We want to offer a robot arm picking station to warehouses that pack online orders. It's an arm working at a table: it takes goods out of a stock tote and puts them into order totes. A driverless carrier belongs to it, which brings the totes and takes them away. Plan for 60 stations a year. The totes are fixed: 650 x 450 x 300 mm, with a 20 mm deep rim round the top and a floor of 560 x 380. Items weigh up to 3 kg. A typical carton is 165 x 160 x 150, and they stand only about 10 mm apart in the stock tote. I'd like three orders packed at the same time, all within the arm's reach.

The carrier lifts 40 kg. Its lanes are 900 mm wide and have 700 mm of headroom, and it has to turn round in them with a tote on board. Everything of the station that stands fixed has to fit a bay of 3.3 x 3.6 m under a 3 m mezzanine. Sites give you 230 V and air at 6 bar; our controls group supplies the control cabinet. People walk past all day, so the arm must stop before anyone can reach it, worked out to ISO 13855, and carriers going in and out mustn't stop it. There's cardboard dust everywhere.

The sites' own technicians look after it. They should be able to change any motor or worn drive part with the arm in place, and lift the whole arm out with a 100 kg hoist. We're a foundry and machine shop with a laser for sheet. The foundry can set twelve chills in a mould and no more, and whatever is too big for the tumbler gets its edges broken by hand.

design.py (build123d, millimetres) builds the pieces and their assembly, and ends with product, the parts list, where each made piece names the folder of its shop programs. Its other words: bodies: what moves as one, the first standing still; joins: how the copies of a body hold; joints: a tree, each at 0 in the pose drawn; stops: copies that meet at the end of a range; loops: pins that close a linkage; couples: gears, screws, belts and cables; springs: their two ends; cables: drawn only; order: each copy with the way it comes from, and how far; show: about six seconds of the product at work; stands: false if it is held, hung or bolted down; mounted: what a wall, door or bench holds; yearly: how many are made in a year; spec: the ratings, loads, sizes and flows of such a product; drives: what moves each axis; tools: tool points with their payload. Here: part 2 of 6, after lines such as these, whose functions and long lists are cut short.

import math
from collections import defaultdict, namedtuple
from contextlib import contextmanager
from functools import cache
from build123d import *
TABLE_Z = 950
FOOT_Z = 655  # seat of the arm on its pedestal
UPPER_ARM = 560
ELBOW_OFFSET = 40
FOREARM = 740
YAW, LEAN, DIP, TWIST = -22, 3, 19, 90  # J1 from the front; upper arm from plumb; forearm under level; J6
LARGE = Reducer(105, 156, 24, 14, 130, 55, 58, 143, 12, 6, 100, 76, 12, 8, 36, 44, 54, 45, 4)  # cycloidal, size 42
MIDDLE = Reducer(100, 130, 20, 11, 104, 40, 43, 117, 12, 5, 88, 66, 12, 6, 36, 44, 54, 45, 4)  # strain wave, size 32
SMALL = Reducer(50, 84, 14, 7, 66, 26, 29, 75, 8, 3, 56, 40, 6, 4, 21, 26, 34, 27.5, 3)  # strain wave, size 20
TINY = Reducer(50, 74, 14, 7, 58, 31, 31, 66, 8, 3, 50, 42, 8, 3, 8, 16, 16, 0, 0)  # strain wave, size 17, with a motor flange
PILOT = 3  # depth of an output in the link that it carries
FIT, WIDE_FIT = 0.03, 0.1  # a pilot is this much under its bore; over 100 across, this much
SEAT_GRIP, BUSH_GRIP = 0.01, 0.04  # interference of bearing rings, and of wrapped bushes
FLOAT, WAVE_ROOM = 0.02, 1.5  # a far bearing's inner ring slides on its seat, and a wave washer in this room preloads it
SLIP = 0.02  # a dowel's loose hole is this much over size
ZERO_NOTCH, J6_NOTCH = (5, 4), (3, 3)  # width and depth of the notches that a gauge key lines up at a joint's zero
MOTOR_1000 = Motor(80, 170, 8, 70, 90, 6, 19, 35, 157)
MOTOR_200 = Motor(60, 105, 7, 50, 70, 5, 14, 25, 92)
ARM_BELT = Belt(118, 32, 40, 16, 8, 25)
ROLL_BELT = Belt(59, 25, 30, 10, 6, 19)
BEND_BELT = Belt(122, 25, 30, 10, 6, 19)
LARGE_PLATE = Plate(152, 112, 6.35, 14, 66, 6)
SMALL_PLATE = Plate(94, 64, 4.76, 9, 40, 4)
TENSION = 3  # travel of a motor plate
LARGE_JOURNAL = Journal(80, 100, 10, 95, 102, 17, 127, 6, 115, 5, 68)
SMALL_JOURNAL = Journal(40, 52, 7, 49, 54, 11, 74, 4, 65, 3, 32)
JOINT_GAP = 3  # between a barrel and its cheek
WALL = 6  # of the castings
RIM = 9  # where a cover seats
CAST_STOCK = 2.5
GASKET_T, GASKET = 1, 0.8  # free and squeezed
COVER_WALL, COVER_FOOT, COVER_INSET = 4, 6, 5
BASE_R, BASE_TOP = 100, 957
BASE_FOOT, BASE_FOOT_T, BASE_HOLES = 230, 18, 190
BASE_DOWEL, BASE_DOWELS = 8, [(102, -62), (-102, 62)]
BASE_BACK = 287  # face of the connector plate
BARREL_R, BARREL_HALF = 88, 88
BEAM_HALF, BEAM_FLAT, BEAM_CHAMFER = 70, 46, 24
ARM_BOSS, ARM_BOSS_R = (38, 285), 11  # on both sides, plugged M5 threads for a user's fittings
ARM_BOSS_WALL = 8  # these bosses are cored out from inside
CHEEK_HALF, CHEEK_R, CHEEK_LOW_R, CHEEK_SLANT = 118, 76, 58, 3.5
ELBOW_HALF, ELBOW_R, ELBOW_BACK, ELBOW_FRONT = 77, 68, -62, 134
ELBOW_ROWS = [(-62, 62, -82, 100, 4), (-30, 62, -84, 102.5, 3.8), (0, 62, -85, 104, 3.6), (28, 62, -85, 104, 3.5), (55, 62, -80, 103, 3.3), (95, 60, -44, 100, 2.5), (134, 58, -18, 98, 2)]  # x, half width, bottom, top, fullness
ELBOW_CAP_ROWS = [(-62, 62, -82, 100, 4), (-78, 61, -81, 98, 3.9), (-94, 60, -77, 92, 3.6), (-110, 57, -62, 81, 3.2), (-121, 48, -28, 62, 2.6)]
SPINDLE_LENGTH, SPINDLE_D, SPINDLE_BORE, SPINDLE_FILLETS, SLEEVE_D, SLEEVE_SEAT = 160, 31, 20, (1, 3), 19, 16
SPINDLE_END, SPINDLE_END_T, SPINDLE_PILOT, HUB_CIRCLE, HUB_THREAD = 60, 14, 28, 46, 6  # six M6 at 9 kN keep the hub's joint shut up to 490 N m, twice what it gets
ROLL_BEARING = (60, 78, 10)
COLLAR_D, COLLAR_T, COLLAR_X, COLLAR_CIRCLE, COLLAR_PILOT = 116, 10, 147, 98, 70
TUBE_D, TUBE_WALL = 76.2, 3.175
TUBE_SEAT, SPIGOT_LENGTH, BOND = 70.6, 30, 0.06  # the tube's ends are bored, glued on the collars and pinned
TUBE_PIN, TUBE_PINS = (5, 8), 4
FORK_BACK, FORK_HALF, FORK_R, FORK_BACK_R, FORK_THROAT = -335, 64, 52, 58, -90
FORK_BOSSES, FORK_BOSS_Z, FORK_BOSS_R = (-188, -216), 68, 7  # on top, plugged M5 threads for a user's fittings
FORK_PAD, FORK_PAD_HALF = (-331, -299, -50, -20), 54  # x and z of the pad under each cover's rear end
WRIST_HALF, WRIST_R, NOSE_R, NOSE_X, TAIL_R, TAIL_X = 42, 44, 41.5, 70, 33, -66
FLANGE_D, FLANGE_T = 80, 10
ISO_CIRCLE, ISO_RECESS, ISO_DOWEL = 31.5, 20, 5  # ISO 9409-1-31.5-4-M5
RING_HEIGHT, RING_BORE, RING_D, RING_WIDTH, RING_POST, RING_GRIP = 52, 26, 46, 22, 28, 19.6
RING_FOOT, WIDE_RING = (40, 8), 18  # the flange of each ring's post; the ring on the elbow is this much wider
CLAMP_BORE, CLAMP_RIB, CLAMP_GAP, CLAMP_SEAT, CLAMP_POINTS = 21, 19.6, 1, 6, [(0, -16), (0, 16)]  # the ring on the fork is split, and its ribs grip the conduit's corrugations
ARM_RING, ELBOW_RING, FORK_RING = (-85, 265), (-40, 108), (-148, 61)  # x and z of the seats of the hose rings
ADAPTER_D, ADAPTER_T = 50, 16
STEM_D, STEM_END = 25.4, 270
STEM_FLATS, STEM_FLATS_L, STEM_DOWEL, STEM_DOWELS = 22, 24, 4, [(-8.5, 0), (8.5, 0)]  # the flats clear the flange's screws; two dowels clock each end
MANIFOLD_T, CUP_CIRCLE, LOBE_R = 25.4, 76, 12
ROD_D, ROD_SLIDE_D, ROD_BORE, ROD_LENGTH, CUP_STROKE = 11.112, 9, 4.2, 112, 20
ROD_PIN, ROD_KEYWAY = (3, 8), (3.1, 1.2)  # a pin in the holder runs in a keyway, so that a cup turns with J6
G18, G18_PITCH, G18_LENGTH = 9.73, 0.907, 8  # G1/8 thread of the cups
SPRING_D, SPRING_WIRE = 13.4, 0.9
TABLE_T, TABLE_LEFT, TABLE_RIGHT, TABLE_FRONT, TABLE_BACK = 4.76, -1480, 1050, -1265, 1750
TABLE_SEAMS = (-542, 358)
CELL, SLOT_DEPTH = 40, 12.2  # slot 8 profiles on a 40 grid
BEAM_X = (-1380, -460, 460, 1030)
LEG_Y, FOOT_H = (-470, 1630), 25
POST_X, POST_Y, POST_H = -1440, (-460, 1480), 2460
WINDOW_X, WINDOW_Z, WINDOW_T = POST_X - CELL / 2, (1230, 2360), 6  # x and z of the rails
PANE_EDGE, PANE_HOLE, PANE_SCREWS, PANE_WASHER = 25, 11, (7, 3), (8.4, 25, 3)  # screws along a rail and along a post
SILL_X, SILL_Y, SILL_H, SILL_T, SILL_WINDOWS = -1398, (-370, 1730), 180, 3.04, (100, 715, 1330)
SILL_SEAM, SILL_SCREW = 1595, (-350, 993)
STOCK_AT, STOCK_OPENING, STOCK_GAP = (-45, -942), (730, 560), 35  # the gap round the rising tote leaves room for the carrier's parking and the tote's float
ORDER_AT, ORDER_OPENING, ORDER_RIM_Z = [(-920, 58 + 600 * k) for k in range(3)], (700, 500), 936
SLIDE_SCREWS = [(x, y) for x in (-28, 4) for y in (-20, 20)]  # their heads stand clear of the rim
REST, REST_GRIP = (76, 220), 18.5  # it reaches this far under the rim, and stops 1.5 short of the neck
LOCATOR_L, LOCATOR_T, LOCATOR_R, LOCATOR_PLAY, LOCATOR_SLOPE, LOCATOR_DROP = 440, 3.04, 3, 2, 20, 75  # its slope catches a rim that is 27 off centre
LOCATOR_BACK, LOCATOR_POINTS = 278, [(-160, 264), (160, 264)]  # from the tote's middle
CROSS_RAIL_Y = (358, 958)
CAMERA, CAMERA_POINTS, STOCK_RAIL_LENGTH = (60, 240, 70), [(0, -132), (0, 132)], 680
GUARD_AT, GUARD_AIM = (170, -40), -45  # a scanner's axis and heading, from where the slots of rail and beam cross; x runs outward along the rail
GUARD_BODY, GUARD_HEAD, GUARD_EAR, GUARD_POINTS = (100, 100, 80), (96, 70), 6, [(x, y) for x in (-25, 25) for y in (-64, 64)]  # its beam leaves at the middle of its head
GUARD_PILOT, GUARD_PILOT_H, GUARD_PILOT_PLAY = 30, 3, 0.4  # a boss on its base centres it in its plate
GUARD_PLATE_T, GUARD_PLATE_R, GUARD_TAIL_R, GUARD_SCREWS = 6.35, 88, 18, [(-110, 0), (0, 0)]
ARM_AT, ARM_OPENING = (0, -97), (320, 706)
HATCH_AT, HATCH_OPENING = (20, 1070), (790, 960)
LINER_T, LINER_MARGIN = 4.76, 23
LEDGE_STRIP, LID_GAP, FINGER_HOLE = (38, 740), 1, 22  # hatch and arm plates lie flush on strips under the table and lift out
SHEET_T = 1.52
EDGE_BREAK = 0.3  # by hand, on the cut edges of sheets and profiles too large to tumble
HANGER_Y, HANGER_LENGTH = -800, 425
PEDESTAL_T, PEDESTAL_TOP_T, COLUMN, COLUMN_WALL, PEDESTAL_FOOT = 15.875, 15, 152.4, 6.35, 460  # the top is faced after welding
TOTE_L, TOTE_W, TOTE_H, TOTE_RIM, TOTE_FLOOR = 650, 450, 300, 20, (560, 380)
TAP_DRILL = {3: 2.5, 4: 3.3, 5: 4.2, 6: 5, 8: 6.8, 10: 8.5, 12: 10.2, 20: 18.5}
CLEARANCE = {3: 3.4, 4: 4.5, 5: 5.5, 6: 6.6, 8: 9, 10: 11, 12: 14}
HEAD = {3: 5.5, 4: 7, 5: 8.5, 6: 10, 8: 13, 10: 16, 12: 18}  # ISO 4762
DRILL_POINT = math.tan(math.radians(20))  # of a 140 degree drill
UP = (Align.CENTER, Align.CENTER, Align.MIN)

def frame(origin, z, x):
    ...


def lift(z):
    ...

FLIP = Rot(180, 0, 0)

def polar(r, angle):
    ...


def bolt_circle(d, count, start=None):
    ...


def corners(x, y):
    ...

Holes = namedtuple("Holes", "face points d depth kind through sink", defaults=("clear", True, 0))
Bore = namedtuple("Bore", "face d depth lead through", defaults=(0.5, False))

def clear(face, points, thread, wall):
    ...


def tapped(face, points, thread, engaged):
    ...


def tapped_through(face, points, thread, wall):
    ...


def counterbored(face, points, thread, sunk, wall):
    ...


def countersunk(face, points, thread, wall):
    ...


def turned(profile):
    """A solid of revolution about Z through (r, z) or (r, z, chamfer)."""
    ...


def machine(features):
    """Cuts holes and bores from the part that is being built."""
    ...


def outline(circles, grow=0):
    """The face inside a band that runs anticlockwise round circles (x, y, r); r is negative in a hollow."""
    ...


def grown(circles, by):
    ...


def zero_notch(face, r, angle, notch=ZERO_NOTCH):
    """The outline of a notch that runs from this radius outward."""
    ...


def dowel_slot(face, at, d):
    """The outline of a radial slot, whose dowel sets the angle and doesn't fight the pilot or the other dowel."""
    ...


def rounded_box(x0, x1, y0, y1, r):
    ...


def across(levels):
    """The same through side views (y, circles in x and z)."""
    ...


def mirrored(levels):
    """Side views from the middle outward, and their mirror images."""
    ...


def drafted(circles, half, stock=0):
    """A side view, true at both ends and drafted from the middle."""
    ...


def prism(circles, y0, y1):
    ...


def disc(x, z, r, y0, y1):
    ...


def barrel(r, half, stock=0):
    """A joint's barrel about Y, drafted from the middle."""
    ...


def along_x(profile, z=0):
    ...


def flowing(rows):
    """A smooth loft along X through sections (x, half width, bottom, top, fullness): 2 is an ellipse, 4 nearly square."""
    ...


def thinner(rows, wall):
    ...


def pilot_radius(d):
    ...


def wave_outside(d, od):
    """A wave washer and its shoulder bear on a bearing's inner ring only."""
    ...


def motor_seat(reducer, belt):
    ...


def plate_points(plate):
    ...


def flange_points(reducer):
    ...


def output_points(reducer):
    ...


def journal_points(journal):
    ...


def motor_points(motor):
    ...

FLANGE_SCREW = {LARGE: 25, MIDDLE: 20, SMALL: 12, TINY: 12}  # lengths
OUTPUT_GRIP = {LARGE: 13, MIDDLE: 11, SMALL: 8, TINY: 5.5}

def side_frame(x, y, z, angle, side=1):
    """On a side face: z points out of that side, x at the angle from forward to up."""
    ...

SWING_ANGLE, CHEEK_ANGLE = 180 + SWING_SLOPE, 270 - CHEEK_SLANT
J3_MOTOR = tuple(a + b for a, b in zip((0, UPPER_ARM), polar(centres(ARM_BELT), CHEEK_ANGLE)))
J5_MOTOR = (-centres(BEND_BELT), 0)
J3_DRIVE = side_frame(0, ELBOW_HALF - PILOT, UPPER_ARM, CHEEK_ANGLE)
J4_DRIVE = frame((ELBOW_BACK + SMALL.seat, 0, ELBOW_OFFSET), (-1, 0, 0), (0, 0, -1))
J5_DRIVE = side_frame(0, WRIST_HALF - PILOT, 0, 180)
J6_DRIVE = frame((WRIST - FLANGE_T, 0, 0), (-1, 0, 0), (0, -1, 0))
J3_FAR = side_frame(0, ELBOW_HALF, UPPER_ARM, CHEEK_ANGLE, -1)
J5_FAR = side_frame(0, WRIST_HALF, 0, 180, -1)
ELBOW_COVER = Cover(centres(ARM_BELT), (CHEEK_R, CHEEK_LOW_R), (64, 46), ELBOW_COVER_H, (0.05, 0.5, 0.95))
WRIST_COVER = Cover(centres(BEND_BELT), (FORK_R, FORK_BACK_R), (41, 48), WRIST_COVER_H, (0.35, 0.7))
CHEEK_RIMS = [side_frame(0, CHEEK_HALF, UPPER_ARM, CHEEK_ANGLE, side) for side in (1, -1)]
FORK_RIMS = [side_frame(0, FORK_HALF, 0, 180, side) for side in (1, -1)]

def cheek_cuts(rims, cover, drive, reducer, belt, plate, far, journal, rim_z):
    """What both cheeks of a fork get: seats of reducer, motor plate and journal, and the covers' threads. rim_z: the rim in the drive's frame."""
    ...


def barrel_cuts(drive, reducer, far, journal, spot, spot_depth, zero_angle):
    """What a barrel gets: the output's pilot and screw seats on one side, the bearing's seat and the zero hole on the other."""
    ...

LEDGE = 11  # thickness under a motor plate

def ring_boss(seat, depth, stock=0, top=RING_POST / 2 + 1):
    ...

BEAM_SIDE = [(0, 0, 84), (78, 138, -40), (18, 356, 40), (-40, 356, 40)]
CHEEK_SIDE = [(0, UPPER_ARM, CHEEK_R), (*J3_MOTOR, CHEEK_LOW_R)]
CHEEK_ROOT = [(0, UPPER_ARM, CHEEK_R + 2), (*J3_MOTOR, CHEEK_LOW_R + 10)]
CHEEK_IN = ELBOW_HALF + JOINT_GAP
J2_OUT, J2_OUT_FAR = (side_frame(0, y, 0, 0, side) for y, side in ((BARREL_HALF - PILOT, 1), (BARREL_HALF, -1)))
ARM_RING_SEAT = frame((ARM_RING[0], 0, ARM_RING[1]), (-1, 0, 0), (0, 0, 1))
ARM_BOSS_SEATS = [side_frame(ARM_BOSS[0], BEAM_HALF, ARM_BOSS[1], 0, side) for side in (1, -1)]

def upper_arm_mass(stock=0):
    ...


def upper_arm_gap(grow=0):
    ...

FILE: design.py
def upper_arm_room():
    ledge = J3_DRIVE.position.Y + motor_seat(MIDDLE, ARM_BELT).position.Z
    with BuildPart() as fork:
        add(across(mirrored([(0, grown(CHEEK_ROOT, -5)), (CHEEK_IN - 8, grown(CHEEK_ROOT, -WALL)), (CHEEK_HALF - 16, grown(CHEEK_SIDE, -RIM)), (CHEEK_HALF + 4, grown(CHEEK_SIDE, -RIM))])))
        add(upper_arm_gap(WALL), mode=Mode.SUBTRACT)
        add(disc(0, UPPER_ARM, CHEEK_R + 4, CHEEK_IN, J3_DRIVE.position.Y + MIDDLE.seat + CAST_STOCK), mode=Mode.SUBTRACT)  # holds the reducer
        add(disc(*J3_MOTOR, CHEEK_LOW_R + 4, ledge - LEDGE, ledge + CAST_STOCK), mode=Mode.SUBTRACT)  # holds the motor plate
        add(disc(0, UPPER_ARM, CHEEK_R + 4, -ELBOW_HALF - LARGE_JOURNAL.seat - CAST_STOCK, -CHEEK_IN), mode=Mode.SUBTRACT)  # holds the journal
        add(motor_opening(J3_DRIVE * motor_seat(MIDDLE, ARM_BELT)))
    with BuildPart() as room:
        add(across(mirrored([(0, grown(BEAM_SIDE, -5)), (BEAM_FLAT - 3, grown(BEAM_SIDE, -WALL)), (BEAM_HALF - WALL, grown(BEAM_SIDE, -BEAM_CHAMFER - 3))])))
        inner = BARREL_HALF - PILOT - OUTPUT_GRIP[LARGE] - 1.5
        add(Rot(-90, 0, 0) * turned([(0, -inner - 4), (BARREL_R - 8, -inner - 4, 8), (BARREL_R - 8, inner, 8), (0, inner)]))
        add(fork.part)
        add(ARM_RING_SEAT * Solid.make_cone(11, 14, 14, Plane.XY.offset(-19)), mode=Mode.SUBTRACT)
        for seat in ARM_BOSS_SEATS:
            add(seat * Solid.make_cone(ARM_BOSS_R - 4, ARM_BOSS_R - 5, BEAM_CHAMFER, Plane.XY.offset(-ARM_BOSS_WALL - BEAM_CHAMFER)))
    return room.part


def motor_opening(seat):
    """The way of a 60 frame motor through its ledge."""
    with BuildPart() as opening:
        extrude(Plane(seat).offset(5) * outline(rounded_box(-34, 34, -33, 33, 7)), amount=-LEDGE - 7)
    return opening.part


def upper_arm_cuts():
    return [
        *cheek_cuts(CHEEK_RIMS, ELBOW_COVER, J3_DRIVE, MIDDLE, ARM_BELT, SMALL_PLATE, J3_FAR, LARGE_JOURNAL, CHEEK_HALF - J3_DRIVE.position.Y),
        *barrel_cuts(J2_OUT, LARGE, J2_OUT_FAR, LARGE_JOURNAL, 18, (4, 1.5), SWING_ANGLE),
        tapped(ARM_RING_SEAT, [(0, 0)], 6, 11),
        *[tapped_through(seat, [(0, 0)], 5, ARM_BOSS_WALL) for seat in ARM_BOSS_SEATS],
    ]


def make_upper_arm():
    with BuildPart() as arm:
        add(upper_arm_mass())
        add(upper_arm_gap(), mode=Mode.SUBTRACT)
        add(upper_arm_room(), mode=Mode.SUBTRACT)
        machine(upper_arm_cuts())
    return arm.part


# ================================================================ elbow housing and forearm
J3_OUT, J3_OUT_FAR = (side_frame(0, y, 0, 0, side) for y, side in ((ELBOW_HALF - PILOT, 1), (ELBOW_HALF, -1)))
ELBOW_RING_SEAT = Pos(ELBOW_RING[0], 0, ELBOW_RING[1])
ELBOW_BACK_FACE = frame((ELBOW_BACK, 0, 0), (-1, 0, 0), (0, 1, 0))  # its y points down
ELBOW_CAP_POINTS = [(-43, -79), (43, -79), (-49, 61), (49, 61)]
SCALLOP, SCALLOP_WALL = HEAD[4] + 1, 2.5
ELBOW_CABLE_HOLE = (-45, -1)
ELBOW_FRONT_FACE = frame((ELBOW_FRONT, 0, ELBOW_OFFSET), (1, 0, 0), (0, 1, 0))
ROLL_BEARING_DEPTH = ROLL_BEARING[2] + 2


def elbow_mass(stock=0):
    with BuildPart() as mass:
        add(flowing(ELBOW_ROWS))
        add(barrel(ELBOW_R, ELBOW_HALF, stock))
        split(bisect_by=Plane(ELBOW_BACK_FACE), keep=Keep.BOTTOM)
        add(ring_boss(ELBOW_RING_SEAT, 14, stock))
    return mass.part


def elbow_room():
    inner = ELBOW_HALF - PILOT - OUTPUT_GRIP[MIDDLE] - 1.5
    with BuildPart() as room:
        add(flowing([(ELBOW_BACK + LEDGE, 56, -76, 94, 3.9), *thinner(ELBOW_ROWS[1:4], WALL), (52, 56, -75, 97, 3.4), (86, 54, -44, 94, 2.7), (ELBOW_FRONT - 17, 50, -14, 91, 2.1)]))
        add(disc(0, 0, 46, -inner - 3, inner))
        add(motor_opening(J4_DRIVE * motor_seat(SMALL, ROLL_BELT)))
        add(ELBOW_RING_SEAT * Solid.make_cone(9, 10, 14, Plane.XY.offset(-19)), mode=Mode.SUBTRACT)
    return room.part


def elbow_cuts():
    seat = J4_DRIVE * lift(SMALL.seat)
    return [
        *barrel_cuts(J3_OUT, MIDDLE, J3_OUT_FAR, LARGE_JOURNAL, 15, (12, 1.5), CHEEK_ANGLE),
        Bore(seat, SMALL.body, LEDGE, through=True),
        tapped(seat, flange_points(SMALL), SMALL.thread, FLANGE_SCREW[SMALL] - SMALL.flange),
        tapped_through(J4_DRIVE * motor_seat(SMALL, ROLL_BELT), plate_points(SMALL_PLATE), SMALL_PLATE.thread, LEDGE),
        tapped(ELBOW_BACK_FACE, ELBOW_CAP_POINTS, 4, 6),
        tapped_through(ELBOW_BACK_FACE, [ELBOW_CABLE_HOLE], 20, LEDGE),
        Bore(ELBOW_FRONT_FACE, ROLL_BEARING[1] - SEAT_GRIP, ROLL_BEARING_DEPTH),
        Bore(ELBOW_FRONT_FACE * lift(-ROLL_BEARING_DEPTH), ROLL_BEARING[1] - 5, 5, 0, True),
        Holes(ELBOW_FRONT_FACE, [(0, COLLAR_CIRCLE / 2)], ISO_DOWEL, 6, "ream", False),  # J4's zero hole
        tapped(ELBOW_RING_SEAT, [(0, 0)], 6, 11),
    ]


def make_elbow_housing():
    with BuildPart() as housing:
        add(elbow_mass())
        add(elbow_room(), mode=Mode.SUBTRACT)
        machine(elbow_cuts())
    return housing.part


def cap_scallops(height, width):
    """The screws' heads sit in scallops that open toward the cap's corners."""
    with BuildSketch(Plane(ELBOW_BACK_FACE * lift(height))) as scallops:
        for x, y in ELBOW_CAP_POINTS:
            dx, dy = math.copysign(SCALLOP, x), math.copysign(SCALLOP, y)
            SlotCenterPoint((x + dx, y + dy), (x, y), width)
    return scallops.sketch


def make_elbow_cap():
    room = [(ELBOW_BACK + 1, 58.5, -78.5, 96.5, 4), *thinner(ELBOW_CAP_ROWS[1:3], 3.5), (-108, 53, -59, 78, 3.2), (-118, 45, -27, 60, 2.6)]
    with BuildPart() as inside:
        add(flowing(room))
        extrude(cap_scallops(-2, SCALLOP + 2 * SCALLOP_WALL), amount=60, mode=Mode.SUBTRACT)
    with BuildPart() as cap:
        add(flowing(ELBOW_CAP_ROWS))
        add(inside.part, mode=Mode.SUBTRACT)
        split(bisect_by=Plane(ELBOW_BACK_FACE * lift(GASKET)), keep=Keep.TOP)  # leaves room for the gasket
        extrude(cap_scallops(COVER_FOOT, SCALLOP), amount=60, mode=Mode.SUBTRACT)
        machine([clear(ELBOW_BACK_FACE * lift(COVER_FOOT), ELBOW_CAP_POINTS, 4, COVER_FOOT)])
    return cap.part


def make_elbow_cap_gasket():
    """It has the outline of the cap's rim."""
    with BuildPart() as seal:
        extrude(make_elbow_cap().faces().sort_by(Axis.X)[-1], amount=GASKET_T, dir=(1, 0, 0))
    return seal.part


WAIST = (OUTPUT_GRIP[SMALL], SPINDLE_LENGTH - SPINDLE_END_T)
SPINDLE = [
    (SLEEVE_D / 2, 0, 0.5), (SMALL.out_d / 2, 0), (SMALL.out_d / 2, -2.5, 0.4), (31, -2.5, 0.4), (31, WAIST[0]), (SPINDLE_D / 2, WAIST[0]), (SPINDLE_D / 2, WAIST[1]), (SPINDLE_END / 2, WAIST[1]),
    (SPINDLE_END / 2, SPINDLE_LENGTH, 0.3), ((SPINDLE_PILOT - FIT) / 2, SPINDLE_LENGTH), ((SPINDLE_PILOT - FIT) / 2, SPINDLE_LENGTH + PILOT, 0.5),
    (SPINDLE_BORE / 2, SPINDLE_LENGTH + PILOT, 1), (SPINDLE_BORE / 2, SLEEVE_SEAT + (SPINDLE_BORE - SLEEVE_D) / 2 * DRILL_POINT), (SLEEVE_D / 2, SLEEVE_SEAT),
]
HUB_POINTS = bolt_circle(HUB_CIRCLE, SMALL.out_count, 0)
HUB_X = J4_DRIVE.position.X + SPINDLE_LENGTH
HUB_LENGTH, HUB_SHOULDER, HUB_FLANGE = COLLAR_X - HUB_X, ELBOW_FRONT - 2 + WAVE_ROOM - HUB_X, 11
HUB_GRIP = HUB_LENGTH - 3
HUB_SEAT, HUB_NECK = (ROLL_BEARING[0] - FLOAT) / 2, wave_outside(*ROLL_BEARING[:2]) / 2
HUB = [
    (12, PILOT + 0.5), (SPINDLE_PILOT / 2, PILOT + 0.5), (SPINDLE_PILOT / 2, 0, 0.5), (HUB_SEAT, 0, 0.8), (HUB_SEAT, HUB_SHOULDER), (HUB_NECK, HUB_SHOULDER), (HUB_NECK, HUB_LENGTH - HUB_FLANGE),
    (COLLAR_D / 2, HUB_LENGTH - HUB_FLANGE, 1), (COLLAR_D / 2, HUB_LENGTH, 0.5), (COLLAR_PILOT / 2, HUB_LENGTH, 0.5), (COLLAR_PILOT / 2, HUB_GRIP), (12, HUB_GRIP, 1),
]
COLLAR_POINTS, COLLAR_PINS = bolt_circle(COLLAR_CIRCLE, 8), bolt_circle(COLLAR_CIRCLE, 2, 0)  # a dowel clocks the collar in one slot; the other takes J4's gauge pin
COLLAR_SLOT = (6, ISO_DOWEL + 2 * SLIP)  # the slots run radially, so that the pilot alone centres the collar
COLLAR_SPIGOT = TUBE_SEAT / 2 - BOND
COLLAR = [
    (30, -2.5, 1), ((COLLAR_PILOT - FIT) / 2, -2.5, 0.5), ((COLLAR_PILOT - FIT) / 2, 0), (COLLAR_D / 2, 0, 0.5), (COLLAR_D / 2, COLLAR_T, 2),
    (COLLAR_SPIGOT, COLLAR_T), (COLLAR_SPIGOT, COLLAR_T + SPIGOT_LENGTH, 1), (30, COLLAR_T + SPIGOT_LENGTH, 1),
]
TUBE_LENGTH = FOREARM + FORK_BACK - COLLAR_X - 2 * COLLAR_T


def spindle_holes():
    end = lift(SPINDLE_LENGTH)
    return [clear(FLIP, output_points(SMALL), SMALL.out_thread, OUTPUT_GRIP[SMALL]), tapped_through(end, HUB_POINTS, HUB_THREAD, SPINDLE_END_T), Holes(end, output_points(SMALL), 6, SPINDLE_END_T)]  # the last let the driver through


def make_roll_spindle():
    with BuildPart() as spindle:
        add(turned(SPINDLE))
        for z, radius in zip(WAIST, SPINDLE_FILLETS):
            fillet(spindle.edges().filter_by_position(Axis.Z, z - 0.1, z + 0.1).sort_by(SortBy.LENGTH)[0], radius)
        machine(spindle_holes())
    return spindle.part


def hub_holes():
    face = lift(HUB_LENGTH)
    return [clear(lift(HUB_GRIP), HUB_POINTS, HUB_THREAD, HUB_GRIP), tapped_through(face, COLLAR_POINTS, 5, HUB_FLANGE), Holes(face, COLLAR_PINS, ISO_DOWEL, HUB_FLANGE, "ream")]


def make_roll_hub():
    with BuildPart() as hub:
        add(turned(HUB))
        machine(hub_holes())
    return hub.part


def pin_seats(r, z):
    """Round the tube's axis, facing outward."""
    return [frame((*polar(r, angle), z), (*polar(1, angle), 0), (0, 0, 1)) for angle in range(0, 360, 360 // TUBE_PINS)]


def collar_holes():
    return [clear(FLIP, COLLAR_POINTS, 5, COLLAR_T)]


def collar_slots():
    with BuildSketch(Plane(FLIP)) as slots:
        with Locations(*COLLAR_PINS):
            SlotOverall(*COLLAR_SLOT)
    return slots.sketch


def spigot_holes():
    return [Holes(seat, [(0, 0)], TUBE_PIN[0], 6) for seat in pin_seats(COLLAR_SPIGOT + 0.1, COLLAR_T + SPIGOT_LENGTH / 2)]


def make_tube_collar():
    with BuildPart() as collar:
        add(turned(COLLAR))
        extrude(collar_slots(), amount=-COLLAR_T, mode=Mode.SUBTRACT)
        machine(collar_holes() + spigot_holes())
    return collar.part


TUBE_END = [(TUBE_D / 2, 0), (TUBE_SEAT / 2, 0, 0.5), (TUBE_SEAT / 2, SPIGOT_LENGTH + 1), (TUBE_D / 2 - TUBE_WALL, SPIGOT_LENGTH + 2)]
TUBE = [(r, TUBE_LENGTH - z, *rest) for r, z, *rest in TUBE_END] + TUBE_END[::-1]
TUBE_PIN_Z = (SPIGOT_LENGTH / 2, TUBE_LENGTH - SPIGOT_LENGTH / 2)


def tube_holes():
    return [Holes(seat, [(0, 0)], TUBE_PIN[0], TUBE_WALL) for z in TUBE_PIN_Z for seat in pin_seats(TUBE_D / 2 + 0.1, z)]


def make_forearm_tube():
    with BuildPart() as tube:
        add(turned(TUBE))
        machine(tube_holes())
    return tube.part


# ================================================================ wrist
FORK_SIDE = [(0, 0, FORK_R), (*J5_MOTOR, FORK_BACK_R)]
FORK_GAP = [(FORK_THROAT + 14, -76, 14), (70, -76, 14), (70, 76, 14), (FORK_THROAT + 14, 76, 14)]
FORK_IN = WRIST_HALF + JOINT_GAP
FORK_BACK_FACE = frame((FORK_BACK, 0, 0), (-1, 0, 0), (0, 1, 0))
FORK_RING_SEAT = Pos(FORK_RING[0], 0, FORK_RING[1])
FORK_BOSS_SEATS = [Pos(x, 0, FORK_BOSS_Z) for x in FORK_BOSSES]
WRIST_NOSE = frame((NOSE_X, 0, 0), (1, 0, 0), (0, 0, 1))
NOSE_NOTCH = zero_notch(WRIST_NOSE, 36, 0, J6_NOTCH)
J5_OUT, J5_OUT_FAR = (side_frame(0, y, 0, 0, side) for y, side in ((WRIST_HALF - PILOT, 1), (WRIST_HALF, -1)))


def fork_mass(stock=0):
    with BuildPart() as mass:
        add(drafted(FORK_SIDE, FORK_HALF, stock))
        add(along_x([(0, FORK_BACK), (COLLAR_D / 2, FORK_BACK), (COLLAR_D / 2 + 2, FORK_BACK + 24), (COLLAR_D / 2 + 3, FORK_BACK + 85), (COLLAR_D / 2 - 6, FORK_BACK + 150), (0, FORK_BACK + 150)]))
        add(ring_boss(FORK_RING_SEAT, 12, stock))
        for seat in FORK_BOSS_SEATS:
            add(ring_boss(seat, FORK_BOSS_Z - FORK_R - 1, stock, FORK_BOSS_R))
        add(drafted(rounded_box(*FORK_PAD, 4), FORK_PAD_HALF))
    return mass.part


def fork_gap(grow=0):
    return prism(grown(FORK_GAP, grow), -FORK_IN - grow, FORK_IN + grow)


def fork_room():
    ledge = J5_DRIVE.position.Y + SMALL.seat
    with BuildPart() as room:
        add(across(mirrored([(0, grown(FORK_SIDE, -4.5)), (FORK_HALF - 24, grown(FORK_SIDE, -5)), (FORK_HALF - 15, grown(FORK_SIDE, -RIM)), (FORK_HALF + 4, grown(FORK_SIDE, -RIM))])))
        add(along_x([(0, FORK_BACK + 16), (44, FORK_BACK + 16), (52, FORK_BACK + 28), (52, FORK_BACK + 90), (0, FORK_BACK + 90)]))
        add(fork_gap(WALL), mode=Mode.SUBTRACT)
        add(disc(0, 0, FORK_R + 2, FORK_IN, ledge + CAST_STOCK), mode=Mode.SUBTRACT)  # holds the reducer
        add(disc(*J5_MOTOR, FORK_BACK_R + 1, ledge - LEDGE, ledge + CAST_STOCK), mode=Mode.SUBTRACT)  # holds the motor plate
        add(disc(0, 0, FORK_R + 2, -ledge - CAST_STOCK, -FORK_IN), mode=Mode.SUBTRACT)  # holds the journal
        add(motor_opening(J5_DRIVE * motor_seat(SMALL, BEND_BELT)))
        add(FORK_RING_SEAT * Solid.make_cone(10, 13, 14, Plane.XY.offset(-19)), mode=Mode.SUBTRACT)
    return room.part


def fork_cuts():
    return [
        *cheek_cuts(FORK_RIMS, WRIST_COVER, J5_DRIVE, SMALL, BEND_BELT, SMALL_PLATE, J5_FAR, SMALL_JOURNAL, FORK_HALF - J5_DRIVE.position.Y),
        Bore(FORK_BACK_FACE, COLLAR_PILOT, 16, through=True),
        tapped(FORK_BACK_FACE, COLLAR_POINTS, 5, 10),
        Holes(FORK_BACK_FACE, COLLAR_PINS[:1], ISO_DOWEL, 5, "ream", False),
        tapped(FORK_RING_SEAT, [(0, 0)], 8, 10.5),
        *[tapped(seat, [(0, 0)], 5, 6) for seat in FORK_BOSS_SEATS],
    ]


def make_wrist_fork():
    with BuildPart() as fork:
        add(fork_mass())
        add(fork_gap(), mode=Mode.SUBTRACT)
        add(fork_room(), mode=Mode.SUBTRACT)
        machine(fork_cuts())
    return fork.part


def wrist_body_mass(stock=0):
    with BuildPart() as mass:
        add(barrel(WRIST_R, WRIST_HALF, stock))
        add(along_x([(0, TAIL_X), (TAIL_R - 9, TAIL_X + 2), (TAIL_R, TAIL_X + 10), (TAIL_R + 1, 0), (NOSE_R, 30), (NOSE_R, NOSE_X), (0, NOSE_X)]))
    return mass.part


def wrist_body_room():
    return along_x([(0, TAIL_X + 6), (21, TAIL_X + 7), (27.5, TAIL_X + 13), (27.5, 38), (0, 38)])


def wrist_body_cuts():
    seat = J6_DRIVE * lift(TINY.seat + TINY.flange) * FLIP
    return [
        *barrel_cuts(J5_OUT, SMALL, J5_OUT_FAR, SMALL_JOURNAL, 8, (24, 18), 180),
        Bore(seat * lift(NOSE_X - seat.position.X), TINY.od + 1, NOSE_X - seat.position.X),
        Bore(seat, TINY.body, seat.position.X - 37),
        tapped(seat, flange_points(TINY), TINY.thread, FLANGE_SCREW[TINY] - TINY.flange),
    ]


def make_wrist_body():
    with BuildPart() as body:
        add(wrist_body_mass())
        add(wrist_body_room(), mode=Mode.SUBTRACT)
        extrude(NOSE_NOTCH, amount=-J6_NOTCH[1], mode=Mode.SUBTRACT)
        machine(wrist_body_cuts())
    return body.part


TOOL_FLANGE = [(ISO_RECESS / 2, 0, 0.3), (TINY.out_d / 2, 0), (TINY.out_d / 2, -PILOT, 0.4), (FLANGE_D / 2, -PILOT, 0.5), (FLANGE_D / 2, FLANGE_T, 1), (ISO_RECESS / 2, FLANGE_T, 0.5)]
ISO_POINTS, ISO_PIN = bolt_circle(ISO_CIRCLE, 4), [(ISO_CIRCLE / 2, 0)]
FLANGE_NOTCH = zero_notch(lift(-PILOT) * FLIP, 36, TWIST + 90, J6_NOTCH)


def tool_flange_holes():
    face = lift(FLANGE_T)
    return [*counterbored(face, output_points(TINY), 3, FLANGE_T - OUTPUT_GRIP[TINY], FLANGE_T), tapped_through(face, ISO_POINTS, 5, FLANGE_T), Holes(face, ISO_PIN, ISO_DOWEL, 6, "ream", False)]


def make_tool_flange():
    with BuildPart() as flange:
        add(turned(TOOL_FLANGE))
        extrude(FLANGE_NOTCH, amount=-J6_NOTCH[1], mode=Mode.SUBTRACT)
        machine(tool_flange_holes())
    return flange.part


# ================================================================ pieces that the joints share
def journal_profile(j):
    pilot, seat, neck = pilot_radius(j.pilot), (j.d - FLOAT) / 2, wave_outside(j.d, j.od) / 2
    return [
        (j.bore / 2, -j.width, 1), (seat, -j.width, 0.8), (seat, WAVE_ROOM), (neck, WAVE_ROOM), (neck, JOINT_GAP + 1), (pilot, JOINT_GAP + 1, 0.5),
        (pilot, j.seat), (j.flange / 2, j.seat), (j.flange / 2, j.seat + j.t, 0.5), (j.bore / 2, j.seat + j.t, 2),
    ]


def journal_holes(j):
    return [clear(lift(j.seat + j.t), [*journal_points(j), (j.circle / 2, 0)], j.thread, j.t)]  # the odd one lets the gauge pin through


def journal(j):
    with BuildPart() as part:
        add(turned(journal_profile(j)))
        machine(journal_holes(j))
    return part.part


def make_large_journal():
    return journal(LARGE_JOURNAL)


def make_small_journal():
    return journal(SMALL_JOURNAL)


def motor_plate_holes(plate, motor):
    points = bolt_circle(motor.circle, 8, 0) if plate is LARGE_PLATE else motor_points(motor)  # the large motor is clocked either way
    return [Bore(lift(plate.t), motor.pilot, plate.t, 0, True), tapped_through(lift(plate.t), points, motor.thread, plate.t)]


def motor_plate(plate, motor):
    with BuildPart() as part:
        with BuildSketch():
            Circle(plate.d / 2)
            Rectangle(plate.length, plate.d + 1, mode=Mode.INTERSECT)
            with Locations(*plate_points(plate)):
                SlotCenterToCenter(TENSION, CLEARANCE[plate.thread], mode=Mode.SUBTRACT)
        extrude(amount=plate.t)
        machine(motor_plate_holes(plate, motor))
    return part.part


def make_large_motor_plate():
    return motor_plate(LARGE_PLATE, MOTOR_1000)


def make_small_motor_plate():
    return motor_plate(SMALL_PLATE, MOTOR_200)


def hose_guide(bore, wider=0):
    height = RING_HEIGHT + wider / 2
    with BuildPart() as ring:
        with BuildSketch(Plane.YZ):
            with Locations((0, height)):
                Circle((RING_D + wider) / 2)
        extrude(amount=RING_WIDTH / 2, both=True)
        fillet(ring.edges().filter_by(GeomType.CIRCLE), 3)
        Cone(RING_POST / 2, RING_WIDTH / 2 - 1, RING_HEIGHT - RING_BORE / 2, align=UP)
        add(turned([(0, 0), (RING_FOOT[0] / 2, 0), (RING_FOOT[0] / 2, RING_FOOT[1], 1.5), (0, RING_FOOT[1])]))
        with Locations(Pos(0, 0, height) * Rot(0, 90, 0)):
            Cylinder((bore + wider) / 2, RING_POST, mode=Mode.SUBTRACT)
    return ring.part

def hose_ring(wider):
    top = RING_HEIGHT + RING_D / 2 + wider
    with BuildPart() as ring:
        add(hose_guide(RING_BORE, wider))
        with Locations((0, 0, top)):
            CounterBoreHole(4.2, 8.25, top - RING_GRIP)
    return ring.part


def make_hose_ring():
    return hose_ring(0)


def make_wide_hose_ring():
    return hose_ring(WIDE_RING)


def clamp_half(side):
    with BuildPart() as half:
        add(hose_guide(CLAMP_RIB))
        with Locations(Pos(0, 0, RING_HEIGHT) * Rot(0, 90, 0)):
            Cylinder(CLAMP_BORE / 2, RING_WIDTH - 3, mode=Mode.SUBTRACT)
        split(bisect_by=Plane((0, 0, RING_HEIGHT + side * CLAMP_GAP * (side > 0)), z_dir=(0, 0, side)))
    return half.part


def make_hose_clamp():
    with BuildPart() as clamp:
        add(clamp_half(-1))
        with Locations((0, 0, RING_HEIGHT)):
            CounterBoreHole(4.2, 8.25, RING_HEIGHT - RING_GRIP)
        machine([Holes(lift(RING_HEIGHT), CLAMP_POINTS, 2.8, 12, "spot", False)])
    return clamp.part


def make_hose_clamp_cap():
    top = lift(RING_HEIGHT + RING_D / 2)
    with BuildPart() as cap:
        add(clamp_half(1))
        machine([Holes(top, CLAMP_POINTS, 7.2, RING_D / 2 - CLAMP_SEAT, "spot", False), Holes(top, CLAMP_POINTS, 4, RING_D / 2)])
    return cap.part


# ================================================================ suction tool
ADAPTER_GRIP = 11  # under the head of the stem's screw
ADAPTER = [
    (7, -4), ((ISO_RECESS - FIT) / 2, -4, 0.5), ((ISO_RECESS - FIT) / 2, 0), (ADAPTER_D / 2, 0, 0.5), (ADAPTER_D / 2, ADAPTER_T, 2),
    (CLEARANCE[8] / 2, ADAPTER_T), (CLEARANCE[8] / 2, ADAPTER_T - ADAPTER_GRIP), (7, ADAPTER_T - ADAPTER_GRIP),
]
ADAPTER_DOWEL_DEPTH = 7
ADAPTER_SLOTS = dowel_slot(lift(ADAPTER_T), STEM_DOWELS[1], STEM_DOWEL), dowel_slot(FLIP, ISO_PIN[0], ISO_DOWEL)  # for the stem's second dowel and for the flange's
STEM_LENGTH = STEM_END - ADAPTER_T
STEM = [(0, 0), (STEM_D / 2, 0, 0.5), (STEM_D / 2, STEM_LENGTH, 0.5), (0, STEM_LENGTH)]
CUP_POINTS = bolt_circle(CUP_CIRCLE, 3, 0)
ROD_SHOULDER = MANIFOLD_T + CUP_STROKE
ROD = [
    (ROD_BORE / 2, 0), ((ROD_SLIDE_D - 0.1) / 2, 0, 0.4), ((ROD_SLIDE_D - 0.1) / 2, ROD_SHOULDER), (ROD_D / 2, ROD_SHOULDER), (ROD_D / 2, ROD_LENGTH - G18_LENGTH), (4.1, ROD_LENGTH - G18_LENGTH),
    (4.1, ROD_LENGTH - G18_LENGTH + 2), (G18 / 2, ROD_LENGTH - G18_LENGTH + 2), (G18 / 2, ROD_LENGTH, 0.7), (ROD_BORE / 2, ROD_LENGTH),
]
SPRING_LENGTH = ROD_LENGTH - G18_LENGTH - MANIFOLD_T


def adapter_holes():
    face = lift(ADAPTER_T)
    return [*counterbored(face, ISO_POINTS, 5, 8, ADAPTER_T), Holes(face, STEM_DOWELS[:1], STEM_DOWEL + SLIP, ADAPTER_DOWEL_DEPTH, "ream", False)]


def make_tool_adapter():
    with BuildPart() as adapter:
        add(turned(ADAPTER))
        for slot in ADAPTER_SLOTS:
            extrude(slot, amount=-ADAPTER_DOWEL_DEPTH, mode=Mode.SUBTRACT)
        machine(adapter_holes())
    return adapter.part


def stem_holes():
    return [hole for end in (FLIP, lift(STEM_LENGTH)) for hole in (tapped(end, [(0, 0)], 8, 14), Holes(end, STEM_DOWELS, STEM_DOWEL, 6, "ream", False))]


def make_tool_stem():
    with BuildPart() as stem:
        add(turned(STEM))
        with PolarLocations(STEM_FLATS / 2 + 2, 4, 45):
            Box(4, STEM_D, STEM_FLATS_L, align=UP, mode=Mode.SUBTRACT)
        machine(stem_holes())
    return stem.part


MANIFOLD_PLAN = [circle for k in range(3) for circle in ((*polar(CUP_CIRCLE / 2, 120 * k), LOBE_R), (*polar(51, 120 * k + 60), -30))]


ROD_PIN_SEATS = [frame((*polar(CUP_CIRCLE / 2 + LOBE_R + 0.1, angle), MANIFOLD_T / 2), (*polar(1, angle), 0), (0, 0, 1)) for angle in (0, 120, 240)]
ROD_PIN_TIP = ROD_SLIDE_D / 2 - ROD_KEYWAY[1] + 0.3  # from the stem's axis


def manifold_holes():
    pins = [Holes(seat, [(0, 0)], ROD_PIN[0], LOBE_R - ROD_SLIDE_D / 2) for seat in ROD_PIN_SEATS]
    return [clear(FLIP, [(0, 0)], 8, MANIFOLD_T), Holes(FLIP, STEM_DOWELS, STEM_DOWEL + SLIP, 7, "ream", False), Holes(FLIP, CUP_POINTS, ROD_SLIDE_D, MANIFOLD_T, "ream"), *pins]


def make_cup_holder():
    with BuildPart() as holder:
        extrude(outline(MANIFOLD_PLAN), amount=MANIFOLD_T)
        machine(manifold_holes())
    return holder.part


def rod_keyway():
    with BuildSketch(Plane(frame((ROD_SLIDE_D / 2, 0, (MANIFOLD_T + CUP_STROKE) / 2), (1, 0, 0), (0, 0, 1)))) as slot:
        SlotCenterToCenter(CUP_STROKE + 4, ROD_KEYWAY[0])
    return slot.sketch.face()


def make_cup_stem():
    with BuildPart() as rod:
        add(turned(ROD))
        extrude(rod_keyway(), amount=-ROD_KEYWAY[1], mode=Mode.SUBTRACT)
        Cylinder(2.5, 6, align=UP, mode=Mode.SUBTRACT)  # M5 for the fitting
    return rod.part


def make_cup_spring():
    with BuildPart() as spring:
        Cylinder(SPRING_D / 2, SPRING_LENGTH, align=UP)
        Cylinder(SPRING_D / 2 - SPRING_WIRE, SPRING_LENGTH, align=UP, mode=Mode.SUBTRACT)
    return spring.part


# ================================================================ pedestal, frame and table
UNDER_TABLE = TABLE_Z - TABLE_T
BEAM_Z = UNDER_TABLE - CELL / 2
BEAM_START, BEAM_LENGTH = TABLE_FRONT + CELL, TABLE_BACK - TABLE_FRONT - 2 * CELL
LEG_LENGTH = UNDER_TABLE - CELL - FOOT_H
COLUMN_LENGTH = FOOT_Z - PEDESTAL_T - PEDESTAL_TOP_T
REAR_LEFT = POST_X + CELL + 1


def make_pedestal_foot():
    with BuildPart() as plate:
        with BuildSketch():
            RectangleRounded(PEDESTAL_FOOT, PEDESTAL_FOOT, 20)
            with Locations(*corners(PEDESTAL_FOOT / 2 - 40, PEDESTAL_FOOT / 2 - 40)):
                Circle(10, mode=Mode.SUBTRACT)  # M16 anchors
            Circle(12, mode=Mode.SUBTRACT)  # vents the column
        extrude(amount=PEDESTAL_T)
        chamfer(plate.faces().filter_by(Plane.XY).edges(), EDGE_BREAK)
    return plate.part


def make_pedestal_column():
    with BuildPart() as column:
        with BuildSketch():
            RectangleRounded(COLUMN, COLUMN, 2 * COLUMN_WALL)
            RectangleRounded(COLUMN - 2 * COLUMN_WALL, COLUMN - 2 * COLUMN_WALL, COLUMN_WALL, mode=Mode.SUBTRACT)
        extrude(amount=COLUMN_LENGTH)
    return column.part


def pedestal_top_holes():
    face = lift(PEDESTAL_TOP_T)
    return [tapped_through(face, corners(BASE_HOLES / 2, BASE_HOLES / 2), 12, PEDESTAL_TOP_T), Holes(face, BASE_DOWELS, BASE_DOWEL, 10, "ream", False)]


def make_pedestal_top():
    with BuildPart() as plate:
        extrude(outline(rounded_box(-130, 130, -130, BASE_BACK + 13, 15)), amount=PEDESTAL_TOP_T)
        chamfer(plate.faces().filter_by(Plane.XY).edges(), EDGE_BREAK)
        machine(pedestal_top_holes())
    return plate.part


def cells(count):
    return [(k - (count - 1) / 2) * CELL for k in range(count)]


def slotted_section(nx, ny):
    slot = [(4.1, 1), (4.1, -4.3), (9.5, -4.3), (9.5, -7), (4.5, -SLOT_DEPTH)]
    with BuildSketch() as section:
        RectangleRounded(nx * CELL, ny * CELL, 3)
        for angle, count, depth in ((0, nx, ny), (90, ny, nx), (180, nx, ny), (270, ny, nx)):
            with Locations(*[Rot(0, 0, angle) * Pos(u, depth * CELL / 2) for u in cells(count)]):
                Polygon(*[(-u, v) for u, v in slot], *slot[::-1], align=None, mode=Mode.SUBTRACT)
        with Locations(*[(x, y) for x in cells(nx) for y in cells(ny)]):
            Circle(TAP_DRILL[8] / 2, mode=Mode.SUBTRACT)
        if ny > 1:
            with Locations(*[(0, y) for y in cells(ny - 1)]):
                RectangleRounded(nx * CELL - 14, 14, 3, mode=Mode.SUBTRACT)
        if nx > 1:
            RectangleRounded(24, (ny - 1) * CELL - 16, 3, mode=Mode.SUBTRACT)
    return section.sketch


# A length of profile runs along Z from 0.
Profile = namedtuple("Profile", "nx ny length holes")


SUNK = 10  # screw heads lie this deep, and bear on the profile's core


def through_profile(way, places, count=1):
    """Sunk M8 holes across a 40 profile, from the face that looks this way."""
    face, points = frame(Vector(way) * CELL / 2, way, (0, 0, 1)), [(z, u) for z in places for u in cells(count)]
    return [Holes(face, points, 20, SUNK - 0.8, through=False), countersunk(face * lift(-SUNK), points, 8, CELL - SUNK)]


def end_threads(z, ny, engaged=20):
    return Holes(lift(z) if z else FLIP, [(0, y) for y in cells(ny)], 8, engaged + 4, "tap", False)


POST_LEG_Y = LEG_Y[0] - 2 * CELL - SHEET_T
LEGS = [(x, POST_LEG_Y if (x, y) == (BEAM_X[0], LEG_Y[0]) else y) for x in BEAM_X for y in LEG_Y]
POST_SCREWS = [y + u for y in POST_Y for u in (-20, 60)]
CROSS_SCREWS = [y - BEAM_START for y in CROSS_RAIL_Y]


def leg_screws(x):
    return [y + u for leg_x, y in LEGS if leg_x == x for u in cells(2)]


def beam_holes(places):
    return [*through_profile((0, 1, 0), [y - BEAM_START for y in places]), end_threads(0, 1), end_threads(BEAM_LENGTH, 1)]


BEAM = Profile(1, 1, BEAM_LENGTH, beam_holes(leg_screws(BEAM_X[1])))
POST_BEAM = Profile(1, 1, BEAM_LENGTH, [*beam_holes([HANGER_Y, *leg_screws(BEAM_X[0])]), *through_profile((-1, 0, 0), [y - BEAM_START for y in POST_SCREWS]), *through_profile((1, 0, 0), CROSS_SCREWS)])
ORDER_BEAM = Profile(1, 1, BEAM_LENGTH, [*BEAM.holes, *through_profile((-1, 0, 0), CROSS_SCREWS)])
CROSS_LENGTH = BEAM_X[1] - BEAM_X[0] - CELL
CROSS_RAIL = Profile(1, 1, CROSS_LENGTH, [end_threads(0, 1), end_threads(CROSS_LENGTH, 1)])
FRONT_RAIL = Profile(1, 1, TABLE_RIGHT - TABLE_LEFT, through_profile((1, 0, 0), [x - TABLE_LEFT for x in BEAM_X]))
BACK_RAIL = Profile(1, 1, TABLE_RIGHT - REAR_LEFT, through_profile((1, 0, 0), [x - REAR_LEFT for x in BEAM_X]))
LEG = Profile(1, 2, LEG_LENGTH, [end_threads(LEG_LENGTH, 2), end_threads(0, 2, 36)._replace(points=[(0, -CELL / 2)])])
POST_TOP_POINTS = corners(CELL / 2, CELL / 2)
POST = Profile(2, 4, POST_H, [end_threads(POST_H, 1)._replace(points=POST_TOP_POINTS)])
BOOM_START = POST_X - CELL
FRONT_BOOM, REAR_BOOM = (Profile(1, 2, x + CELL - BOOM_START, through_profile((1, 0, 0), [CELL + u for u in cells(2)], 2)) for x in (STOCK_AT[0], ORDER_AT[0][0]))
BOOM_SLOTS = [[y + u for u in cells(2)] for y in POST_Y]
ORDER_RAIL_START, STOCK_RAIL_START = POST_Y[0] - CELL, POST_Y[0] + CELL - STOCK_RAIL_LENGTH
ORDER_RAIL = Profile(1, 1, POST_Y[1] + CELL - ORDER_RAIL_START, through_profile((0, 1, 0), [y - ORDER_RAIL_START for slots in BOOM_SLOTS for y in slots]))
STOCK_RAIL = Profile(1, 1, STOCK_RAIL_LENGTH, through_profile((0, 1, 0), [y - STOCK_RAIL_START for y in BOOM_SLOTS[0]]))
WINDOW_RAIL = Profile(1, 2, POST_Y[1] - POST_Y[0] - 4 * CELL, [])
UPRIGHT = Profile(1, 2, WINDOW_Z[0] - CELL - TABLE_Z - SILL_H, [])
HANGER = Profile(1, 1, HANGER_LENGTH, [end_threads(HANGER_LENGTH, 1)])


def profile_length(profile):
    with BuildPart() as bar:
        extrude(slotted_section(profile.nx, profile.ny), amount=profile.length)
        chamfer(bar.faces().filter_by(Plane.XY).edges(), EDGE_BREAK)
        machine(profile.holes)
    return bar.part


def make_beam():
    return profile_length(BEAM)


def make_post_beam():
    return profile_length(POST_BEAM)


def make_order_beam():
    return profile_length(ORDER_BEAM)


def make_cross_rail():
    return profile_length(CROSS_RAIL)


def make_front_boom():
    return profile_length(FRONT_BOOM)


def make_rear_boom():
    return profile_length(REAR_BOOM)


def make_order_camera_rail():
    return profile_length(ORDER_RAIL)


def make_stock_camera_rail():
    return profile_length(STOCK_RAIL)


def make_front_rail():
    return profile_length(FRONT_RAIL)


def make_back_rail():
    return profile_length(BACK_RAIL)


def make_leg():
    return profile_length(LEG)


def make_post():
    return profile_length(POST)


def make_window_rail():
    return profile_length(WINDOW_RAIL)


def make_window_upright():
    return profile_length(UPRIGHT)


def make_hanger():
    return profile_length(HANGER)


TRIM_W = 20
SIDE_TRIM = TABLE_SEAMS[0] - TABLE_FRONT + TRIM_W


def trim_section():
    height = CELL + TABLE_T
    with BuildSketch() as section:
        Rectangle(TRIM_W, height, align=(Align.MIN, Align.MIN))
        fillet(section.vertices().group_by(Axis.X)[-1], 14)
        with Locations((TRIM_W / 2, height / 2)):
            SlotOverall(height - 6, 14, rotation=90, mode=Mode.SUBTRACT)
    return section.sketch


def trim(length):
    with BuildPart() as strip:
        extrude(trim_section(), amount=length)
    return strip.part


def make_edge_trim():
    return trim(FRONT_RAIL.length)


def make_side_trim():
    return trim(SIDE_TRIM)


# An angle's corner is its origin, its legs run along X and Y. holes: (distance from the corner, place along Z, diameter) in each leg.
Angle = namedtuple("Angle", "leg wall width x_holes y_holes")
RAIL_ANGLE = Angle(50.8, 4.76, 36, [(30, 0, 5.5)], [(30, 0, 5.5)])
SILL_ANGLE = Angle(38.1, 4.76, 36, [(SILL_SCREW[0] - POST_Y[0] - 2 * CELL, 0, 6)], [(SILL_X - POST_X - CELL / 2, 0, 5.5)])
FLOOR_ANGLE = Angle(101.6, 6.35, 76, [(65, 0, 14)], [(70, -20, 5.5), (70, 20, 5.5)])


def angle_holes(angle):
    return [
        *[Holes(frame((u, angle.wall, z), (0, 1, 0), (1, 0, 0)), [(0, 0)], d, angle.wall) for u, z, d in angle.x_holes],
        *[Holes(frame((angle.wall, u, z), (1, 0, 0), (0, 1, 0)), [(0, 0)], d, angle.wall) for u, z, d in angle.y_holes],
    ]


def angle_bracket(angle):
    with BuildPart() as bracket:
        with BuildSketch():
            Rectangle(angle.leg, angle.wall, align=(Align.MIN, Align.MIN))
            Rectangle(angle.wall, angle.leg, align=(Align.MIN, Align.MIN))
        extrude(amount=angle.width / 2, both=True)
        machine(angle_holes(angle))
    return bracket.part


def make_rail_bracket():
    return angle_bracket(RAIL_ANGLE)


def make_sill_bracket():
    return angle_bracket(SILL_ANGLE)


def make_floor_bracket():
    return angle_bracket(FLOOR_ANGLE)


GUARD_SEAT = Pos(*GUARD_AT) * Rot(0, 0, GUARD_AIM) * FLIP
GUARD_PLATE = [(*GUARD_SCREWS[0], GUARD_TAIL_R), (CELL, -CELL - GUARD_TAIL_R, -CELL), (*GUARD_AT, GUARD_PLATE_R), (0, 2 * GUARD_TAIL_R, GUARD_TAIL_R)]


def scanner_plate_holes():
    return [clear(FLIP, GUARD_SCREWS, 5, GUARD_PLATE_T), tapped_through(GUARD_SEAT, GUARD_POINTS, 5, GUARD_PLATE_T)]


def make_scanner_plate():
    with BuildPart() as plate:
        with BuildSketch():
            add(outline(GUARD_PLATE))
            with Locations(GUARD_AT):
                Circle((GUARD_PILOT + GUARD_PILOT_PLAY) / 2, mode=Mode.SUBTRACT)
        extrude(amount=GUARD_PLATE_T)
        chamfer(plate.faces().filter_by(Plane.XY).edges(), EDGE_BREAK)
        machine(scanner_plate_holes())
    return plate.part


def liner_points(opening):
    return corners(opening[0] / 2 + LINER_MARGIN / 2, opening[1] / 2 - 60)


def shifted(points, at):
    return [(x + at[0], y + at[1]) for x, y in points]


STRIP_POINTS = [((LEDGE_STRIP[0] - LINER_MARGIN) / 2, y) for y in (-330, -110, 110, 330)]


def strip_places(at, opening):
    """Along both sides of an opening, with x pointing away from it."""
    return [Pos(*at) * Rot(0, 0, angle) * Pos(opening[0] / 2 + LINER_MARGIN - LEDGE_STRIP[0] / 2, 0) for angle in (0, 180)]


def strip_screws(at, opening):
    return [tuple((place * Pos(*point)).position)[:2] for place in strip_places(at, opening) for point in STRIP_POINTS]


def locator_places(totes):
    return [Pos(*at) * Rot(0, 0, angle) for at in totes for angle in (0, 180)]


def locator_screws(totes):
    return [tuple((place * Pos(*point)).position)[:2] for place in locator_places(totes) for point in LOCATOR_POINTS]


SILL_POINTS = [(BEAM_X[0], y) for y in (-300, 300, 420, 1300, 1672, 1697)]
# A table panel: its edges, its openings, the screws of what hangs under it.
Panel = namedtuple("Panel", "left front back openings liner_screws")
FRONT_PANEL = Panel(TABLE_LEFT, TABLE_FRONT, TABLE_SEAMS[0], [(STOCK_AT, STOCK_OPENING)], shifted(liner_points(STOCK_OPENING), STOCK_AT))
MIDDLE_PANEL = Panel(REAR_LEFT, TABLE_SEAMS[0] + 0.5, TABLE_SEAMS[1], [(ORDER_AT[0], ORDER_OPENING), (ARM_AT, ARM_OPENING)], strip_screws(ARM_AT, ARM_OPENING) + locator_screws(ORDER_AT[:1]))
REAR_PANEL = Panel(REAR_LEFT, TABLE_SEAMS[1] + 0.5, TABLE_BACK, [*[(at, ORDER_OPENING) for at in ORDER_AT[1:]], (HATCH_AT, HATCH_OPENING)], strip_screws(HATCH_AT, HATCH_OPENING) + locator_screws(ORDER_AT[1:]))


def panel_points(panel):
    return [(x, y) for x in BEAM_X for y in (panel.front + 180, panel.back - 170)]


def panel_holes(panel):
    top, sill = lift(TABLE_T), [point for point in SILL_POINTS if panel.front < point[1] < panel.back]
    return [countersunk(top, panel_points(panel), 5, TABLE_T), countersunk(top, panel.liner_screws, 4, TABLE_T), *[clear(top, sill, 5, TABLE_T)] * bool(sill)]


def table_panel(panel):
    with BuildPart() as sheet:
        with BuildSketch():
            add(outline(rounded_box(panel.left, TABLE_RIGHT, panel.front, panel.back, 2)))
            for at, size in panel.openings:
                with Locations(at):
                    RectangleRounded(*size, 5, mode=Mode.SUBTRACT)
        extrude(amount=TABLE_T)
        chamfer(sheet.faces().filter_by(Plane.XY).edges(), EDGE_BREAK)
        machine(panel_holes(panel))
    return sheet.part


def make_front_table_panel():
    return table_panel(FRONT_PANEL)


def make_middle_table_panel():
    return table_panel(MIDDLE_PANEL)


def make_rear_table_panel():
    return table_panel(REAR_PANEL)


def liner_holes(points):
    return [tapped_through(lift(LINER_T), points, 4, LINER_T)]


def make_stock_surround():
    x, y = STOCK_OPENING[0] / 2 + LINER_MARGIN, STOCK_OPENING[1] / 2
    with BuildPart() as sheet:
        with BuildSketch():
            add(outline(rounded_box(-x, x, -y - 2, y + LINER_MARGIN, 6)))
            RectangleRounded(TOTE_L + 2 * STOCK_GAP, TOTE_W + 2 * STOCK_GAP, 16, mode=Mode.SUBTRACT)
        extrude(amount=LINER_T)
        chamfer(sheet.faces().filter_by(Plane.XY).edges(), EDGE_BREAK)
        machine(liner_holes(liner_points(STOCK_OPENING)))
    return sheet.part


def make_ledge_strip():
    with BuildPart() as strip:
        with BuildSketch():
            RectangleRounded(*LEDGE_STRIP, 3)
        extrude(amount=LINER_T)
        chamfer(strip.faces().filter_by(Plane.XY).edges(), EDGE_BREAK)
        machine(liner_holes(STRIP_POINTS))
    return strip.part


def make_tote_rest():
    with BuildPart() as plate:
        with BuildSketch():
            RectangleRounded(*REST, 6)
            with Locations(*SLIDE_SCREWS):
                Circle(CLEARANCE[5] / 2, mode=Mode.SUBTRACT)
        extrude(amount=LINER_T)
    return plate.part


# The locator's z = 0 is the table's underside, and y runs from the tote's middle.
LOCATOR_BEND = TOTE_W / 2 + LOCATOR_PLAY + LOCATOR_R + LOCATOR_T  # the centre of its bend
LOCATOR_CORNER = LOCATOR_BEND - (LOCATOR_R + LOCATOR_T / 2) * math.tan(math.radians(45 + LOCATOR_SLOPE / 2))
LOCATOR_MIDDLE = [(LOCATOR_BACK, -LOCATOR_T / 2), (LOCATOR_CORNER, -LOCATOR_T / 2), (LOCATOR_CORNER + LOCATOR_DROP * math.tan(math.radians(LOCATOR_SLOPE)), -LOCATOR_T / 2 - LOCATOR_DROP)]


def locator_threads():
    return [tapped_through(Location(), LOCATOR_POINTS, 4, LOCATOR_T)]


def make_tote_locator():
    with BuildPart() as locator:
        add(folded(LOCATOR_MIDDLE, LOCATOR_T, LOCATOR_R, LOCATOR_L, Plane.YZ))
        chamfer(cut_edges(locator, LOCATOR_T), EDGE_BREAK)
        machine(locator_threads())
    return locator.part


def make_hatch():
    with BuildPart() as sheet:
        with BuildSketch():
            RectangleRounded(*[size - 2 * LID_GAP for size in HATCH_OPENING], 5)
            with Locations(*[(x, HATCH_OPENING[1] / 2 - 50) for x in (-200, 200)]):
                Circle(FINGER_HOLE / 2, mode=Mode.SUBTRACT)
        extrude(amount=LINER_T)
        chamfer(sheet.faces().filter_by(Plane.XY).edges(), EDGE_BREAK)
    return sheet.part


def arm_plate(side):
    x, far = ARM_OPENING[0] / 2 - LID_GAP, ARM_AT[1] + side * (ARM_OPENING[1] / 2 - LID_GAP)
    with BuildPart() as sheet:
        with BuildSketch():
            add(outline(rounded_box(-x, x, *sorted((side * 0.5, far)), 5)))
            Circle(BASE_R + 4, mode=Mode.SUBTRACT)
            if side > 0:
                with Locations((-110, far - 40), (110, far - 40)):
                    Circle(FINGER_HOLE / 2, mode=Mode.SUBTRACT)
        extrude(amount=LINER_T)
        chamfer(sheet.faces().filter_by(Plane.XY).edges(), EDGE_BREAK)
    return sheet.part


def make_front_arm_plate():
    return arm_plate(-1)


def make_rear_arm_plate():
    return arm_plate(1)


APRON_Z = (12, UNDER_TABLE - CELL - 2)
APRON_POINTS = [(x, z) for x in BEAM_X for z in (120, 800)]


def make_apron():
    with BuildPart() as sheet:
        with BuildSketch():
            add(outline(rounded_box(REAR_LEFT, TABLE_RIGHT, *APRON_Z, 3)))
            with Locations(*APRON_POINTS):
                Circle(3, mode=Mode.SUBTRACT)
        extrude(amount=SHEET_T)
        chamfer(sheet.faces().filter_by(Plane.XY).edges(), EDGE_BREAK)
    return sheet.part


PANE_SLOTS = (POST_Y[1] - POST_Y[0] - 3 * CELL, WINDOW_Z[1] - WINDOW_Z[0] - CELL)  # between the innermost slots of the posts, and of the rails
PANE = tuple(span + 2 * PANE_EDGE for span in PANE_SLOTS)
